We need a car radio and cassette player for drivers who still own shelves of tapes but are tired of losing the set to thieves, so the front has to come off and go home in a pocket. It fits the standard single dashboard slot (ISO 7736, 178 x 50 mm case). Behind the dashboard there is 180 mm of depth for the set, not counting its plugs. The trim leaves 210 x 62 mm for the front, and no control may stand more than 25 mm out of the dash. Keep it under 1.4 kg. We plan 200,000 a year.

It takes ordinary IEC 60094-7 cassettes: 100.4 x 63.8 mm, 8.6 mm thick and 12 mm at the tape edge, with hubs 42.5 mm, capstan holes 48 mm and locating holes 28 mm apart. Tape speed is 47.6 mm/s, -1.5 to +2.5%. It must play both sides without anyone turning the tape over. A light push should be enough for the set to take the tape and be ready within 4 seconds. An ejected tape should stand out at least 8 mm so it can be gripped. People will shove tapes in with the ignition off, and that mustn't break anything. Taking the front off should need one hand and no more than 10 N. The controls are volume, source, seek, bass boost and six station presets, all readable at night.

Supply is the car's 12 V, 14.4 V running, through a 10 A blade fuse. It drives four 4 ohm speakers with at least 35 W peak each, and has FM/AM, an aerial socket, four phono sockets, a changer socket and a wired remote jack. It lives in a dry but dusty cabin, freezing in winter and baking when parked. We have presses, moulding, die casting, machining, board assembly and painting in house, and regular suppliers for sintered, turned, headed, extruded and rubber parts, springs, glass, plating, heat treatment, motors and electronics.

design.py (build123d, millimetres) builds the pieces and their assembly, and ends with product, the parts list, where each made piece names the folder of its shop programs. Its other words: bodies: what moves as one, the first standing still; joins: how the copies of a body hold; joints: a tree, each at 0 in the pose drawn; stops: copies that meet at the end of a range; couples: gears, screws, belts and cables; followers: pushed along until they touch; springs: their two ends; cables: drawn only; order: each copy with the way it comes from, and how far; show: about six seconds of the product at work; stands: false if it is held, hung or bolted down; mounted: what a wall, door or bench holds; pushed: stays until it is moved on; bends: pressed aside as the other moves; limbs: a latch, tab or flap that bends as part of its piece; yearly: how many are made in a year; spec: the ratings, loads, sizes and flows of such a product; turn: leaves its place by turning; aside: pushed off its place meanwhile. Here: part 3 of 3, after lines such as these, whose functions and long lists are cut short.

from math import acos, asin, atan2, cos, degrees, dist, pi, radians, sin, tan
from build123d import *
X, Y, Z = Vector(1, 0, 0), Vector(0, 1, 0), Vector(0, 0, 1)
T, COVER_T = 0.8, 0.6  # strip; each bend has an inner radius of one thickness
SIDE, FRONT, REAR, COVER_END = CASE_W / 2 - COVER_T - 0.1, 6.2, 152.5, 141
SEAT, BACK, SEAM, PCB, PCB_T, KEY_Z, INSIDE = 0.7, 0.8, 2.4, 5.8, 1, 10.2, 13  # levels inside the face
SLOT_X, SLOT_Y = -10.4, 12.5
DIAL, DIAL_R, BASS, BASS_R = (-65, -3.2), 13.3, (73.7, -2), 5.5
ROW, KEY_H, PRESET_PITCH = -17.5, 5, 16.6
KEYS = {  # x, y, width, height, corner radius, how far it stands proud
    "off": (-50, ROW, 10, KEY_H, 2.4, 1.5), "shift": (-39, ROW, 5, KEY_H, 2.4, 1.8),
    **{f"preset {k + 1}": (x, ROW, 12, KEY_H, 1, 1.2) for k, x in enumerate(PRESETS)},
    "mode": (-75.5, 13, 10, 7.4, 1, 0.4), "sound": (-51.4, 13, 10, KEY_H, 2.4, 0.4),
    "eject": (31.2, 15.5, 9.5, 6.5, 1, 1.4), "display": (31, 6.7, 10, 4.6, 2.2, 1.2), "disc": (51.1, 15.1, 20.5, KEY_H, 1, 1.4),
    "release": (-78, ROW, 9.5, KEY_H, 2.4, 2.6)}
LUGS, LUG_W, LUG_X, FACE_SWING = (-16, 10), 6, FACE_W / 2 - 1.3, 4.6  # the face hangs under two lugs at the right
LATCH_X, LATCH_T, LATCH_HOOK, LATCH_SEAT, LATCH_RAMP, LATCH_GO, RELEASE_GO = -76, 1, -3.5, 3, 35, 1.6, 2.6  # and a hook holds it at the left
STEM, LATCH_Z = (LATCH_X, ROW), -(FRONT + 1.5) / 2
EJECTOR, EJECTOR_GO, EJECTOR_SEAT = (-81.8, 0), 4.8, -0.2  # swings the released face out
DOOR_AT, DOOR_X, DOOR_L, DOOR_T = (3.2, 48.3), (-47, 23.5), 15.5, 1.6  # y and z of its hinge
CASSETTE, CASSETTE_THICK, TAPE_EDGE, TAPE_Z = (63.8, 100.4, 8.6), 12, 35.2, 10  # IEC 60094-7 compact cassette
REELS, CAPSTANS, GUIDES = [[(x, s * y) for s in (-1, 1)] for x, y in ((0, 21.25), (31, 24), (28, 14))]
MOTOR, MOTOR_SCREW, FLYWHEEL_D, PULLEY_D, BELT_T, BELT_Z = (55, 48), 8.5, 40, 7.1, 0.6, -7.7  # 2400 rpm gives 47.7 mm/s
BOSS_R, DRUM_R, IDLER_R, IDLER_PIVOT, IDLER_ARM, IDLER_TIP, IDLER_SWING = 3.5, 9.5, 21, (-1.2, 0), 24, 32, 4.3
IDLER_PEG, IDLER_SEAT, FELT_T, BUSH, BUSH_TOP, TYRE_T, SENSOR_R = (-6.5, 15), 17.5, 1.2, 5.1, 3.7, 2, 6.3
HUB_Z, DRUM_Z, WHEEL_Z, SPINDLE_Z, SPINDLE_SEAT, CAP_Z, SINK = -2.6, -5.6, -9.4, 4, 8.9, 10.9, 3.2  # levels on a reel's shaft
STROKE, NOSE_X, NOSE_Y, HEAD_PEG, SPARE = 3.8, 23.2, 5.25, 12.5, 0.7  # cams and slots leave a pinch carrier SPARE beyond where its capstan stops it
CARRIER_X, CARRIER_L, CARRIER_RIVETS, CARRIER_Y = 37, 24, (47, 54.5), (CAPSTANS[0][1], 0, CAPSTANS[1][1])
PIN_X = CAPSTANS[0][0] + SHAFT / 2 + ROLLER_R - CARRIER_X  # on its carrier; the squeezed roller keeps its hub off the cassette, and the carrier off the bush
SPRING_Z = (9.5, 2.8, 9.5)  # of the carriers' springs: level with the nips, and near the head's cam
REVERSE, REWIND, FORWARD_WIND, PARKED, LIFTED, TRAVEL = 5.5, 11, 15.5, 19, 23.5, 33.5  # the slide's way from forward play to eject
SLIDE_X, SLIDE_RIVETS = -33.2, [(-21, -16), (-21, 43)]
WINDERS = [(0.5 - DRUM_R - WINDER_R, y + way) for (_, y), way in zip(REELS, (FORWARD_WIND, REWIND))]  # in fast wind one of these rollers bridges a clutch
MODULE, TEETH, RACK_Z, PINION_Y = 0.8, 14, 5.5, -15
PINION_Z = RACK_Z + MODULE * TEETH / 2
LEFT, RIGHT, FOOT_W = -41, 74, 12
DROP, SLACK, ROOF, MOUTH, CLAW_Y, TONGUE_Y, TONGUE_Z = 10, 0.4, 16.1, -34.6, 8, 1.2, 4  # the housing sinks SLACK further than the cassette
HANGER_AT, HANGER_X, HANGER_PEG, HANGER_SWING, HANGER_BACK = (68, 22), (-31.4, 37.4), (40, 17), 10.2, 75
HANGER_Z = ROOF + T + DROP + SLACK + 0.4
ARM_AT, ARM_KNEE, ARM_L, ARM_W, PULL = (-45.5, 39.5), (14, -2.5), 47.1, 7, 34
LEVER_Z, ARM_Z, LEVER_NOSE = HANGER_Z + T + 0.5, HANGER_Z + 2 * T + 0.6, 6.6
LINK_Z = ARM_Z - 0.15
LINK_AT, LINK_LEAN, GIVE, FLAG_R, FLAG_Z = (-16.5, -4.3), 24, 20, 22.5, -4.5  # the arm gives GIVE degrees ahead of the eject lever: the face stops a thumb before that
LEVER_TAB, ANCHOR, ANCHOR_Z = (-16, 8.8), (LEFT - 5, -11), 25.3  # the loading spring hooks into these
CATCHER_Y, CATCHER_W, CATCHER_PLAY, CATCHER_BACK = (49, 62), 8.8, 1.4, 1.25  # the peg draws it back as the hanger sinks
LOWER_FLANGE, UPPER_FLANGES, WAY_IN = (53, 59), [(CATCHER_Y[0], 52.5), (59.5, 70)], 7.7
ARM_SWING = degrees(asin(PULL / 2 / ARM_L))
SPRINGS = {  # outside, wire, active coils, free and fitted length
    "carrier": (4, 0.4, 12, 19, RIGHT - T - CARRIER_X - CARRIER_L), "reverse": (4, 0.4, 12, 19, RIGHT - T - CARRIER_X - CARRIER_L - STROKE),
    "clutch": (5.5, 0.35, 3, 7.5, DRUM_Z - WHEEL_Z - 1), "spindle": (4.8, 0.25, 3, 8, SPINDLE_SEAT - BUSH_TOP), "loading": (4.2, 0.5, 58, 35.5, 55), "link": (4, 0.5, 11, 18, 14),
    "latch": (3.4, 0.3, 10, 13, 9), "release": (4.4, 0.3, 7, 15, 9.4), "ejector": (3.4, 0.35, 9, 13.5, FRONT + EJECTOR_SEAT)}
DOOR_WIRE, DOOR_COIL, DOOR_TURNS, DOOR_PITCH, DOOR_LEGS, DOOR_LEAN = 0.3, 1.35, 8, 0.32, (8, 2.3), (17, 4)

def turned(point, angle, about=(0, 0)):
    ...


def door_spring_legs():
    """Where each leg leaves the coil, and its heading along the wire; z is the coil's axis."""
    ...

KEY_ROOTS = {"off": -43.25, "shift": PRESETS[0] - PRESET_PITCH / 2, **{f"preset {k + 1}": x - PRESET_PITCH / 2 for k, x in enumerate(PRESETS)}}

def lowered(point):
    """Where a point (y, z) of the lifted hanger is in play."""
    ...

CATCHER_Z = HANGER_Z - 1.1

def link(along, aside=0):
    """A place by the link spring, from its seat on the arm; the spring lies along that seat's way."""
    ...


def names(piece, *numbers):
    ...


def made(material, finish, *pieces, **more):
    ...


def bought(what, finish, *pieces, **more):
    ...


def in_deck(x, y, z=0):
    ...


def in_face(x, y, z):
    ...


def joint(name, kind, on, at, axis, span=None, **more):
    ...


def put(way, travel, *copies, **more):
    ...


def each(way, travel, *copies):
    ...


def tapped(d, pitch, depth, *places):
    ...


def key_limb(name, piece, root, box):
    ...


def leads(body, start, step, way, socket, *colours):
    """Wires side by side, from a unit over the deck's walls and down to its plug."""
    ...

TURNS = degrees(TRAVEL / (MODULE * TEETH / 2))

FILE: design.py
FACE_PIVOT = in_face(LUG_X + 0.6, 0, SEAM)
SIDES = {1: "front", 2: "rear"}
TRACK, UP = Vector(0, *turned((1, 0), HANGER_SWING)), Vector(0, *turned((0, 1), HANGER_SWING))  # along and square to the lowered hanger

DECK_STEPS = [
    put(Z, 5, "Deck plate-1"), put(-Z, 15, *names("Bush", 1, 2, 3, 4)), put(Z, 15, *names("Guide pin", 1, 2)),
    {"group": "idler", "steps": [put(Z, 5, "Idler arm-1"), put(Z, 10, "Peg-2")]}, *each(-Z, 25, "@idler", "Rivet-7"), put(Z, 40, "Rivet-8"),
    {"group": "wheel", "steps": [put(Z, 5, "Idler-1"), put(-Z, 10, "Idler tyre-1")]}, *each(-Z, 25, "@wheel", "Idler rivet-1"), put(Z, 40, "Loading slide-1"),
    put(Z, 40, *names("Pinch carrier", 1, 2), "Head carrier-1"), put(Z, 40, *names("Seat rivet", 1, 2), *names("Rivet", *range(1, 7))),
    put(Z, 40, *names("Carrier spring", 1, 2), "Reverse spring-1"), put(Z, 40, "Carrier leaf-1"), put(Z, 40, *names("Leaf post", 1, 2)),
    put(-Z, 25, *names("Winder roller", 1, 2)), put(-Z, 25, *names("Winder stud", 1, 2)),
    *[step for n in SIDES for step in (
        {"group": f"reel {n}", "steps": [put(Z, 5, f"Reel shaft-{n}"), *each(Z, 25, f"Reel wheel-{n}", f"Clutch spring-{n}", f"Clutch drum-{n}", f"Felt-{n}", f"Clutch hub-{n}")]},
        put(-Z, 30, f"@reel {n}"), *each(Z, 40, f"Spindle spring-{n}", f"Spindle-{n}", f"Spindle cap-{n}"),
        {"group": f"capstan {n}", "steps": [put(Z, 5, f"Capstan-{n}"), put(-Z, 12, f"Flywheel-{n}")]}, put(-Z, 30, f"@capstan {n}"), put(Z, 40, f"Washer-{n}"))],
    put(Z, 40, "Capstan motor-1", "Motor shaft-1"), put(-Z, 20, "Pulley-1", *names("Motor screw", 1, 2)),
    {"put": ["Belt-1"], "in_place": "wound"},  # it is endless, and is stretched over its wheels
    put(-X, 30, "Loading motor-1", "Loading shaft-1"), put(X, 10, *names("Gear motor screw", 1, 2)), {"put": ["Pinion-1"], "path": [X * 5, Z * 40]},
    put(Z, 40, "Azimuth washer-1"), put(Z, 40, *names("Pinch roller", 1, 2), "Head-1"), put(Z, 40, *names("Roller pin", 1, 2), *names("Head screw", 1, 2)),
    {"group": "hanger", "steps": [put(Z, 5, "Hanger-1"), put(-UP, 20, "Hold-down leaf-1"), put(-UP, 20, *names("Leaf rivet", 1, 2)),
                                  {"put": ["Catcher-1"], "path": [TRACK * (WAY_IN - CATCHER_BACK), UP * 25]}]},
    {"group": "lift", "steps": [put(Z, 5, "Cassette housing-1"), {"put": ["@hanger"], "path": [Y * 3.5, Z * 30]}]},
    put(Z, 40, "@lift"), put(X, 6, "Rivet-9"), put(-X, 6, "Rivet-10"), put(-X, 20, "Peg-1"),
    {"group": "arm", "steps": [put(Z, 5, "Pull-in arm-1"), put(-Z, 10, "Catcher peg-1")]}, *each(Z, 40, "Eject lever-1", "@arm", "Arm rivet-1", "Link spring-1"), put(-Z, 4, "Loading spring-1")]
FACE_STEPS = [
    put(Y, 5, "Face shell-1"), put(Y, 25, "Window-1", "Key strip-1", "Key pair-1", "Key group-1", "Release button-1"), put(Y, 25, "Release spring-1"),
    {"group": "keys", "steps": [put(Y, 5, "Key board-1"), put(-Y, 20, "Dial switch-1", "Seek rotor-1", "Volume rotor-1", "Source plunger-1"), put(-Y, 20, "Bass switch-1", "Bass shaft-1"),
                                put(Y, 10, "Panel plug-1"), *each(-Y, 20, "Light guide-1", "Diffuser-1", "Contact strip-1", "Display-1", "Display frame-1")]},
    *each(Y, 25, "@keys", "Back shell-1"), put(Y, 15, *names("Face screw", 1, 2, 3, 4, 5)), *each(-Y, 20, "Seek ring-1", "Volume knob-1", "Source button-1", "Bass knob-1")]
SOLDERED = names("Amplifier chip", 1) + [f"{name}-1" for name in ("Power socket", "Phono sockets", "Aerial socket", "Bus socket", "Remote jack", "Tuner", "Panel socket", "Motor socket")] + names("Deck socket", 1, 2)
STAKED = {"Deck plate-1": names("Rivet", *range(1, 8)) + [name for piece in ("Seat rivet", "Guide pin", "Leaf post") for name in names(piece, 1, 2)] + ["Arm rivet-1"],
          "Hanger-1": ["Peg-1", *names("Rivet", 9, 10), *names("Leaf rivet", 1, 2)], "Idler arm-1": ["Peg-2", "Rivet-8", "Idler rivet-1"],
          "Pull-in arm-1": ["Catcher peg-1"], "Loading slide-1": names("Winder stud", 1, 2)}
PRESSED = {"Deck plate-1": names("Bush", 1, 2, 3, 4), "Motor shaft-1": ["Pulley-1"], "Idler-1": ["Idler tyre-1"], "Power socket-1": ["Fuse-1"],
           "Motor socket-1": ["Motor plug-1"], **{f"Deck socket-{n}": [f"Deck plug-{n}"] for n in (1, 2)},
           "Seek rotor-1": ["Seek ring-1"], "Volume rotor-1": ["Volume knob-1"], "Source plunger-1": ["Source button-1"], "Bass shaft-1": ["Bass knob-1"],
           **{f"Capstan-{n}": [f"Flywheel-{n}", f"Washer-{n}"] for n in SIDES}, **{f"Pinch carrier-{n}": [f"Roller pin-{n}"] for n in SIDES},
           **{f"Reel shaft-{n}": [f"Spindle cap-{n}", f"Clutch hub-{n}", f"Reel wheel-{n}"] for n in SIDES}}
SPRING_ENDS = [in_deck(CARRIER_X + CARRIER_L + back, y, z) for back, y, z in zip((0, 0, STROKE), CARRIER_Y, SPRING_Z)]
LINK_ENDS = [in_deck(*ARM_AT, LINK_Z) + turned(link(along), ARM_SWING) for along in (0, SPRINGS["link"][4])]

DOOR_TIPS = [at + way * s * length for (at, way), s, length in zip(door_spring_legs(), (-1, 1), DOOR_LEGS)]
DOOR_TIPS = [[DOOR_X[0] + 0.4 + tip.Z, DOOR_AT[0] + tip.X, DOOR_AT[1] + tip.Y] for tip in DOOR_TIPS]

product = {
    "name": "Car cassette receiver", "yearly": 200000, "stands": False, "mounted": ["Chassis-1"],
    "pieces": {
        **made("galvanised steel DX51D", "zinc steel", "Chassis", "Top cover", "Amplifier bracket", "Latch", "Deck plate", "Loading slide", "Hanger", "Cassette housing", "Pull-in arm", "Eject lever", "Idler arm"),
        **made("steel DC01", "tin", "Display frame"), **made("aluminium A380", "aluminium", "Heat sink"), **made("zinc", "zinc", "Flywheel"),
        **made("PET", "black plastic", "Insulating sheet"), **made("FR4", "green", "Main board", "Key board"),
        **made("PC-ABS", "#34363a plastic", "Sub panel"), **made("ABS", "#4a4d52 paint", "Face shell"), **made("ABS", "black plastic", "Back shell", "Door"),
        **made("ABS", "#a9adb3 plastic", "Source button", "Release button", "Volume knob", "Bass knob"),
        **made("ABS", "#a9adb3 plastic", "Key strip", "Key pair", "Key group", "Seek ring"), **made("PET", "white plastic", "Diffuser"),
        **made("acrylic", "clear", "Window", "Light guide"), **made("sintered bronze", "bronze", "Bush"), **made("sintered steel", "steel", "Pinion"), **made("felt", "white felt", "Felt"), **made("rubber CR", "black rubber", "Idler tyre"),
        **made("acetal (POM)", "white plastic", "Catcher", "Pinch carrier", "Head carrier", "Pulley", "Washer", "Spindle", "Spindle cap", "Reel wheel", "Clutch hub", "Idler", "Face ejector"), **made("PA6", "black plastic", "Clutch drum"),
        **made("cold-heading steel C10C", "nickel", "Rivet", "Arm rivet", "Idler rivet", "Seat rivet", "Leaf rivet", "Leaf post", "Winder stud", "Peg", "Catcher peg", "Guide pin", set=True),
        **made("stainless steel 304", "stainless steel", "Roller pin", "Reel shaft"), **made("stainless spring steel 301", "stainless steel", "Hold-down leaf", "Carrier leaf", flexible=True),

        **made("spring steel", "steel", "Carrier spring", "Reverse spring", "Clutch spring", "Spindle spring", "Loading spring", "Link spring", "Latch spring", "Release spring", "Ejector spring"), **made("spring steel", "steel", "Door spring", flexible=True),
        **bought("self-tapping screw M2.5x5, thread-forming, for thin sheet", "zinc steel", "Board screw", material="case-hardening steel 16MnCr5", threads=[{"male": True, "d": 2.5, "pitch": -0.45, "from": [0, 0, 0], "to": [0, 0, -5]}]),
        **bought("TAPPING 2.6x6", "zinc steel", "Panel screw"), **bought("TAPPING 2.6x10", "stainless steel", "Socket screw", material="stainless steel 304"),  # zinc would corrode on the nickel of the sockets
        **bought("TAPPING 2.6x8", "zinc steel", "Sink screw", "Deck screw"), **bought("TAPPING 2.6x12", "zinc steel", "Amplifier screw"),
        **bought("TAPPING 2x8", "blackened steel", "Face screw"), **bought("TAPPING 2x6", "zinc steel", "Head screw"), **bought("DIN137 M2", "steel", "Azimuth washer"),
        **bought("ISO7045 M2x3", "zinc steel", "Motor screw"), **bought("ISO7045 M1.6x2.5", "zinc steel", "Gear motor screw"),  # both with thread lock
        **bought("needle roller 2 x 21.8, hardened and ground stainless", "stainless steel", "Capstan", material="stainless steel 420"),
        **bought("flat belt 3 x 0.6 x 215, 70 Shore", "black rubber", "Belt", material="rubber CR"), **bought("pinch roller 10.5 x 5, bore 1.5", "black rubber", "Pinch roller", material="rubber CR"),
        **bought("friction roller 10 x 4, bore 3, 40 Shore", "black rubber", "Winder roller", material="rubber CR"),
        **bought("PH socket, 5 ways at 2 mm", "white plastic", "Deck socket", material="PA6"), **bought("PH plug, 5 ways, on its unit's lead", "white plastic", "Deck plug", material="PA6"),
        **bought("PH socket, 3 ways at 2 mm", "white plastic", "Motor socket", material="PA6"), **bought("PH plug, 3 ways, on its unit's lead", "white plastic", "Motor plug", material="PA6"),
        **bought("four-track playback head with screened lead", "chrome", "Head", grams=5),
        **bought("governed two-speed cassette motor 12 V 1 W, 2400 and 4800 rpm", "zinc steel", "Capstan motor", grams=48, threads=tapped(2, 0.4, 3, -MOTOR_SCREW, MOTOR_SCREW)),
        **bought("governed two-speed cassette motor 12 V 1 W, 2400 and 4800 rpm", "steel", "Motor shaft"),
        **bought("N20 gear motor 12 V 0.5 W, 20 rpm, with encoder", "steel", "Loading motor", grams=11, threads=tapped(1.6, 0.35, -2.5, -4.5, 4.5)),
        **bought("N20 gear motor 12 V 0.5 W, 20 rpm, with encoder", "steel", "Loading shaft"),
        **bought("bridge amplifier chip 4 x 40 W, 25 leads", "black plastic", "Amplifier chip", grams=7), **bought("FM/AM tuner module 9 V", "tin", "Tuner", grams=35),
        **bought("16-way power and speaker socket with fuse holder", "black plastic", "Power socket", grams=9), **bought("blade fuse 10 A", "red plastic", "Fuse", grams=1.5),
        **bought("fourfold phono socket", "nickel", "Phono sockets", material="PBT-GF30", grams=14), **bought("car aerial socket", "nickel", "Aerial socket", grams=5),
        **bought("8-pin mini-DIN socket", "black plastic", "Bus socket", grams=4), **bought("3.5 mm jack socket", "black plastic", "Remote jack", grams=1.5),
        **bought("12-way spring contact socket", "black plastic", "Panel socket", grams=3), **bought("12-way contact plate", "black plastic", "Panel plug", grams=1),
        **bought("segment LCD glass 87 x 14.4", "#d9902a plastic", "Display", material="glass"), **bought("elastomeric connector strip 87 x 2", "grey rubber", "Contact strip", material="silicone"),
        **bought("detented encoder with centre-return shuttle ring and push switch", "black plastic", "Dial switch", "Seek rotor", "Volume rotor", "Source plunger", material="acetal (POM)"),
        **bought("detented rotary switch, 4 positions", "black plastic", "Bass switch", "Bass shaft", material="acetal (POM)")},
    "bodies": {
        "frame": ["Chassis-1"], "door": ["Door-1"], "latch": ["Latch-1"], "ejector": ["Face ejector-1"],
        "face": [f"{name}-1" for name in ("Face shell", "Back shell", "Key board", "Key strip", "Key pair", "Key group", "Window", "Display frame", "Light guide", "Diffuser", "Display", "Contact strip",
                                          "Panel plug", "Dial switch", "Bass switch")] + names("Face screw", 1, 2, 3, 4, 5),
        "release": ["Release button-1"], "seek": ["Seek ring-1", "Seek rotor-1"], "volume": ["Volume knob-1", "Volume rotor-1"],
        "source": ["Source button-1", "Source plunger-1"], "bass": ["Bass knob-1", "Bass shaft-1"],
        "loading": ["Loading shaft-1", "Pinion-1"], "slide": ["Loading slide-1", *names("Winder stud", 1, 2)],
        "hanger": ["Hanger-1", "Peg-1", "Hold-down leaf-1", *names("Rivet", 9, 10), *names("Leaf rivet", 1, 2)], "housing": ["Cassette housing-1"],
        "eject": ["Eject lever-1"], "pull-in": ["Pull-in arm-1", "Catcher peg-1"], "catcher": ["Catcher-1"],
        "head": ["Head carrier-1", "Head-1", "Azimuth washer-1", *names("Head screw", 1, 2)], "idler arm": ["Idler arm-1", "Peg-2", "Rivet-8", "Idler rivet-1"], "idler": ["Idler-1", "Idler tyre-1"],
        "motor": ["Motor shaft-1", "Pulley-1"],
        **{f"{side} {body}": [f"{piece}-{n + more}" for piece, more in pieces] for n, side in SIDES.items() for body, pieces in (
            ("pinch", [("Pinch carrier", 0), ("Roller pin", 0)]), ("roller", [("Pinch roller", 0)]), ("capstan", [("Capstan", 0), ("Flywheel", 0), ("Washer", 0)]),
            ("reel", [("Reel shaft", 0), ("Spindle cap", 0), ("Clutch hub", 0), ("Reel wheel", 0)]), ("spindle", [("Spindle", 0)]),
            ("clutch", [("Clutch drum", 0), ("Felt", 0)]), ("winder", [("Winder roller", 0)]))}},
    "joins": [*[[copy, "Main board-1", "solder"] for copy in SOLDERED], *[[f"{name}-1", "Key board-1", "solder"] for name in ("Dial switch", "Bass switch", "Panel plug", "Display frame")],
              *[[copy, base, how] for how, pairs in (("stake", STAKED), ("press", PRESSED)) for base, copies in pairs.items() for copy in copies],
              ["Top cover-1", "Chassis-1", "snap"], ["Door-1", "Sub panel-1", "snap"], ["Window-1", "Face shell-1", "glue"],
              ["Pinion-1", "Loading shaft-1", "glue"],
              ["Insulating sheet-1", "Chassis-1", "glue"], *[[f"Felt-{n}", f"Clutch drum-{n}", "glue"] for n in SIDES]],
    "joints": [
        joint("face", "hinge", "frame", FACE_PIVOT, Z, [0, FACE_SWING + 1], after={"release": RELEASE_GO}),  # swung out, it is drawn from under its lugs
        joint("release", "slide", "face", in_face(*STEM, INSIDE), Y, [0, RELEASE_GO]),
        joint("latch", "slide", "frame", in_face(LATCH_X, LATCH_SEAT, LATCH_Z), Z, [0, LATCH_GO + 0.2]), joint("ejector", "slide", "frame", in_face(*EJECTOR, 0), Y, [-EJECTOR_GO, 0.2]),
        joint("volume", "hinge", "face", in_face(*DIAL, PCB), Y, holds_by=["Volume rotor-1", "Dial switch-1"]), joint("seek", "hinge", "face", in_face(*DIAL, PCB), Y, [-15, 15]),
        joint("source", "slide", "face", in_face(*DIAL, PCB), Y, [0, 0.5]), joint("bass", "hinge", "face", in_face(*BASS, PCB), Y, [-30, 60], holds_by=["Bass shaft-1", "Bass switch-1"]),
        joint("door", "hinge", "frame", [SLOT_X, *DOOR_AT], X, [0, 95]),
        # The gear motor has no worm or brake; its high spur reduction holds it against the cams' springs
        joint("loading", "hinge", "frame", in_deck(LEFT, PINION_Y, PINION_Z), -X, [0, TURNS], holds_by=["Loading shaft-1", "Loading motor-1"]),
        joint("slide", "slide", "frame", in_deck(*SLIDE_RIVETS[0]), -Y, [0, TRAVEL]),
        joint("hanger", "hinge", "frame", in_deck(0, *HANGER_AT), -X, [-0.3, HANGER_SWING + 0.4]),
        joint("housing", "slide", "frame", in_deck(LEFT, TONGUE_Y, TONGUE_Z), Z, [-0.3, DROP + SLACK + 0.4]),
        joint("eject", "hinge", "frame", in_deck(*ARM_AT, LEVER_Z), -Z, [0, 2 * ARM_SWING + 0.5]),
        joint("pull-in", "hinge", "eject", in_deck(*ARM_AT, ARM_Z), Z, [0, GIVE], after={"loading": TURNS}),
        joint("catcher", "slide", "hanger", in_deck(0, *lowered((CATCHER_Y[1], HANGER_Z))), -TRACK, [-0.2, PULL + CATCHER_BACK + 0.2]),
        joint("head", "slide", "frame", in_deck(CARRIER_RIVETS[0], 0), X, [0, STROKE + 0.2]),
        joint("idler arm", "hinge", "frame", in_deck(*IDLER_PIVOT, -T), Z, [-0.3, 2 * IDLER_SWING + 0.3]),
        joint("idler", "hinge", "idler arm", in_deck(*turned((IDLER_PIVOT[0] + IDLER_ARM, 0), -IDLER_SWING, IDLER_PIVOT), -3), Z),
        joint("motor", "hinge", "frame", in_deck(*MOTOR), Z),
        *[one for (n, side), back in zip(SIDES.items(), (0, STROKE)) for one in (
            joint(f"{side} pinch", "slide", "frame", in_deck(CARRIER_RIVETS[0], CAPSTANS[n - 1][1]), X, [-back, STROKE + 0.2 - back]),
            joint(f"{side} roller", "hinge", f"{side} pinch", in_deck(CARRIER_X + PIN_X + back, CAPSTANS[n - 1][1], TAPE_Z), Z),
            joint(f"{side} capstan", "hinge", "frame", in_deck(*CAPSTANS[n - 1]), Z), joint(f"{side} reel", "hinge", "frame", in_deck(*REELS[n - 1]), Z),
            joint(f"{side} spindle", "slide", f"{side} reel", in_deck(*REELS[n - 1], CAP_Z), -Z, [0, SINK]), joint(f"{side} winder", "hinge", "slide", in_deck(*WINDERS[n - 1], DRUM_Z), Z),
            joint(f"{side} clutch", "hinge", f"{side} reel", in_deck(*REELS[n - 1], -5), Z, holds_by=[f"Felt-{n}", f"Clutch hub-{n}"]))]],  # it keeps no setting, but slips all through play
    "stops": [{"joint": "release", "at": RELEASE_GO, "between": ["Release button-1", "Back shell-1"]}, {"joint": "release", "at": 0, "between": ["Release button-1", "Face shell-1"]},
              {"joint": "door", "at": 0, "between": ["Door-1", "Sub panel-1"]}, {"joint": "eject", "at": 0, "between": ["Eject lever-1", "Deck plate-1"]},
              *[{"joint": "pull-in", "at": at, "between": ["Pull-in arm-1", "Eject lever-1"]} for at in (0, GIVE)],
              *[{"joint": "slide", "at": at, "between": ["Loading slide-1", "Seat rivet-1"]} for at in (0, TRAVEL)],
              *[{"joint": f"{side} spindle", "at": at, "between": [f"Spindle-{n}", stop]} for n, side in SIDES.items() for at, stop in ((0, f"Spindle cap-{n}"), (SINK, "Loading slide-1"))]],
    "couples": [{"follows": "slide", "drive": "loading", "ratio": TRAVEL / TURNS, "between": ["Loading slide-1", "Pinion-1"]},  # rack, cams and slots are greased
                # The peg in the catcher's slot is a Scotch yoke; its sine stays within the slot's play of this ratio
                {"follows": "catcher", "drive": "eject", "ratio": (PULL + 0.3) / 2 / ARM_SWING, "between": ["Catcher-1", "Catcher peg-1"]},
                # The belt isn't crossed: the rear flywheel runs on its back, and so turns the other way
                *[{"follows": f"{side} capstan", "drive": "motor", "between": [f"Flywheel-{n}", "Pulley-1"], "belt": "Belt-1", "crossed": n == 2} for n, side in SIDES.items()],
                # Forward play. In reverse the rear roller, flywheel and drum take over; a drum turns its reel through the felt
                {"follows": "front roller", "drive": "front capstan", "between": ["Pinch roller-1", "Capstan-1"], "friction": True},
                {"follows": "idler", "drive": "front capstan", "between": ["Idler tyre-1", "Flywheel-1"], "friction": True},
                {"follows": "front reel", "drive": "idler", "between": ["Clutch drum-1", "Idler tyre-1"], "friction": True}],
    "followers": [{"joint": name, "between": copies, "toward": -1} for name, *copies in (
        ("latch", "Latch-1", "Release button-1", "Back shell-1"), ("head", "Head carrier-1", "Loading slide-1"), ("front pinch", "Pinch carrier-1", "Loading slide-1"),
        ("rear pinch", "Pinch carrier-2", "Loading slide-1"), ("eject", "Eject lever-1", "Loading slide-1"), ("ejector", "Face ejector-1", "Back shell-1", "Sub panel-1"))] + [
        {"joint": name, "between": copies, "pushed": True} for name, *copies in (
            ("idler arm", "Peg-2", "Loading slide-1"), ("hanger", "Peg-1", "Loading slide-1"), ("housing", "Cassette housing-1", "Hanger-1"))],
    "bends": [["Carrier leaf-1", copy] for copy in ("Pinch carrier-1", "Pinch carrier-2", "Head carrier-1")],
    "limbs": [{"name": "tongue", "of": "Catcher-1", "box": [[-2, 19, 22], [2, CATCHER_Y[0] - 0.3, CATCHER_Z + 0.1]], "axis": -X, "range": [0, 4.5],
               "at": in_deck(0, *lowered((CATCHER_Y[0] - 0.3 + CATCHER_BACK, CATCHER_Z - 0.9)))},
              *[key_limb(name, "Key strip-1", (x + (0.8 if KEYS[name][0] > x else -0.8), ROW - 4), (KEYS[name][0] - KEYS[name][2] / 2 - 0.8 * (KEYS[name][0] > x) - 0.1, ROW - 5,
                         max(KEYS[name][0] + KEYS[name][2] / 2 + 0.1, x - 0.8), ROW + 3)) for name, x in KEY_ROOTS.items()],
              key_limb("mode", "Key pair-1", (-62.3, 18), (-81, 8, -62.3, 19)), key_limb("sound", "Key pair-1", (-59.1, 18), (-59.1, 10, -46, 19)),
              key_limb("eject", "Key group-1", (40, 10.7), (26, 10, 40, 19)), key_limb("display", "Key group-1", (46.4, 6.7), (25.5, 4, 46.4, 9.5)),
              key_limb("disc", "Key group-1", (KEYS["disc"][0], 10), (40.5, 12, 62, 18))],

    "springs": [*[{"copy": copy, "from": [body, at], "to": ["frame", in_deck(RIGHT - T, y, z)]}
                  for copy, body, at, y, z in zip(("Carrier spring-1", "Carrier spring-2", "Reverse spring-1"), ("front pinch", "head", "rear pinch"), SPRING_ENDS, CARRIER_Y, SPRING_Z)],
                *[{"copy": f"Clutch spring-{n}", "from": [f"{side} reel", in_deck(*REELS[n - 1], WHEEL_Z + 1)], "to": [f"{side} clutch", in_deck(*REELS[n - 1], DRUM_Z)]} for n, side in SIDES.items()],
                *[{"copy": f"Spindle spring-{n}", "from": ["frame", in_deck(*REELS[n - 1], BUSH_TOP)], "to": [f"{side} spindle", in_deck(*REELS[n - 1], SPINDLE_SEAT)]} for n, side in SIDES.items()],
                {"copy": "Loading spring-1", "from": ["eject", in_deck(*ARM_AT, ANCHOR_Z) + turned(LEVER_TAB, ARM_SWING)], "to": ["frame", in_deck(*ANCHOR, ANCHOR_Z)]},
                {"copy": "Link spring-1", "from": ["pull-in", LINK_ENDS[0]], "to": ["eject", LINK_ENDS[1]]},
                {"copy": "Ejector spring-1", "from": ["frame", in_face(*EJECTOR, -FRONT)], "to": ["ejector", in_face(*EJECTOR, EJECTOR_SEAT)]},
                {"copy": "Latch spring-1", "from": ["latch", in_face(LATCH_X, LATCH_SEAT, LATCH_Z)], "to": ["frame", in_face(LATCH_X, LATCH_SEAT + SPRINGS["latch"][4], LATCH_Z)]},
                {"copy": "Release spring-1", "from": ["face", in_face(*STEM, SEAM)], "to": ["release", in_face(*STEM, SEAM + SPRINGS["release"][4])]},
                {"copy": "Door spring-1", "from": ["door", DOOR_TIPS[0]], "to": ["frame", DOOR_TIPS[1]]}],
    "cables": leads("frame", in_deck(MOTOR[0] + 8, MOTOR[1] + 7, 24), Vector(1.5, -1.5), Z, "motor", "red", "black", "yellow")
    + leads("frame", in_deck(LEFT - 29, PINION_Y + 6, PINION_Z), X * 1.5, Y, "loading", "red", "white", "blue", "black", "green")
    + leads("head", in_deck(CARRIER_X + 6.5, 4.5, TAPE_Z + 2.8), Z * -1.2, X + Y * 0.4, "head", "red", "white", "black", "yellow", "blue"),
    "spec": {"size": [188, 181, 58], "grams": 1200, "volts": 14.4, "watts": 144,
             "work": [{"drive": "release", "by": "finger", "out": "latch", "travel": LATCH_GO},
                      {"drive": "loading", "by": "motor", "rated": 225, "out": "catcher", "travel": PULL, "newtons": 1}]},
    "order": [
        put(Z, 5, "Chassis-1"), put(Z, 60, "Insulating sheet-1"),
        {"group": "board", "steps": [put(Z, 5, "Main board-1"), put(Z, 45, *SOLDERED)]}, put(Z, 60, "@board"), put(Z, 60, *names("Board screw", 1, 2, 3)),
        put(Z, 50, "Amplifier bracket-1"), put(Y, 30, "Heat sink-1"), put(Y, 20, *names("Sink screw", 1, 2, 3), *names("Amplifier screw", 1, 2), *names("Socket screw", 1, 2)),
        {"group": "deck", "steps": DECK_STEPS}, put(Z, 60, *names("Deck plug", 1, 2), "Motor plug-1"), put(Z, 60, "@deck"), put(-Z, 20, *names("Deck screw", 1, 2, 3, 4)), put(Z, 20, "Top cover-1"),
        {"group": "panel", "steps": [put(Y, 5, "Sub panel-1"), {"put": ["Latch-1"], "path": [Z * 1.3, Y * 20]}, *each(Y, 20, "Latch spring-1", "Face ejector-1", "Ejector spring-1"),
                                     {"group": "door", "steps": [put(Z, 5, "Door-1"), put(-X, 10, "Door spring-1")]}, put(Y, 25, "@door")]},
        put(-Y, 30, "@panel"), put(-Y, 25, *names("Panel screw", 1, 2, 3, 4)), put(Y, 20, "Fuse-1"),
        {"group": "face", "steps": FACE_STEPS}, {"put": ["@face"], "turn": {"at": FACE_PIVOT, "axis": Z, "angle": FACE_SWING}, "path": [-X * 1.7, -Y * 30], "aside": {"Latch-1": Z * LATCH_GO}}],
    "show": [{"move": {"source": 0.5}, "seconds": 0.2}, {"light": True, "move": {"source": 0}, "seconds": 0.2}, {"move": {"motor": -1440, "volume": 120, "bass": 60}, "seconds": 1.4, "steady": True},
             {"move": {"loading": TURNS}, "seconds": 1}, {"move": {"door": 90}, "seconds": 0.5}, {"move": {"door": 0}, "seconds": 0.5}, {"move": {"loading": 0}, "seconds": 1},
             {"light": False, "move": {"release": RELEASE_GO}, "seconds": 0.3}, {"move": {"face": FACE_SWING}, "seconds": 0.6}, {"move": {"face": 0}, "seconds": 0.6}, {"move": {"release": 0}, "seconds": 0.2}],
}
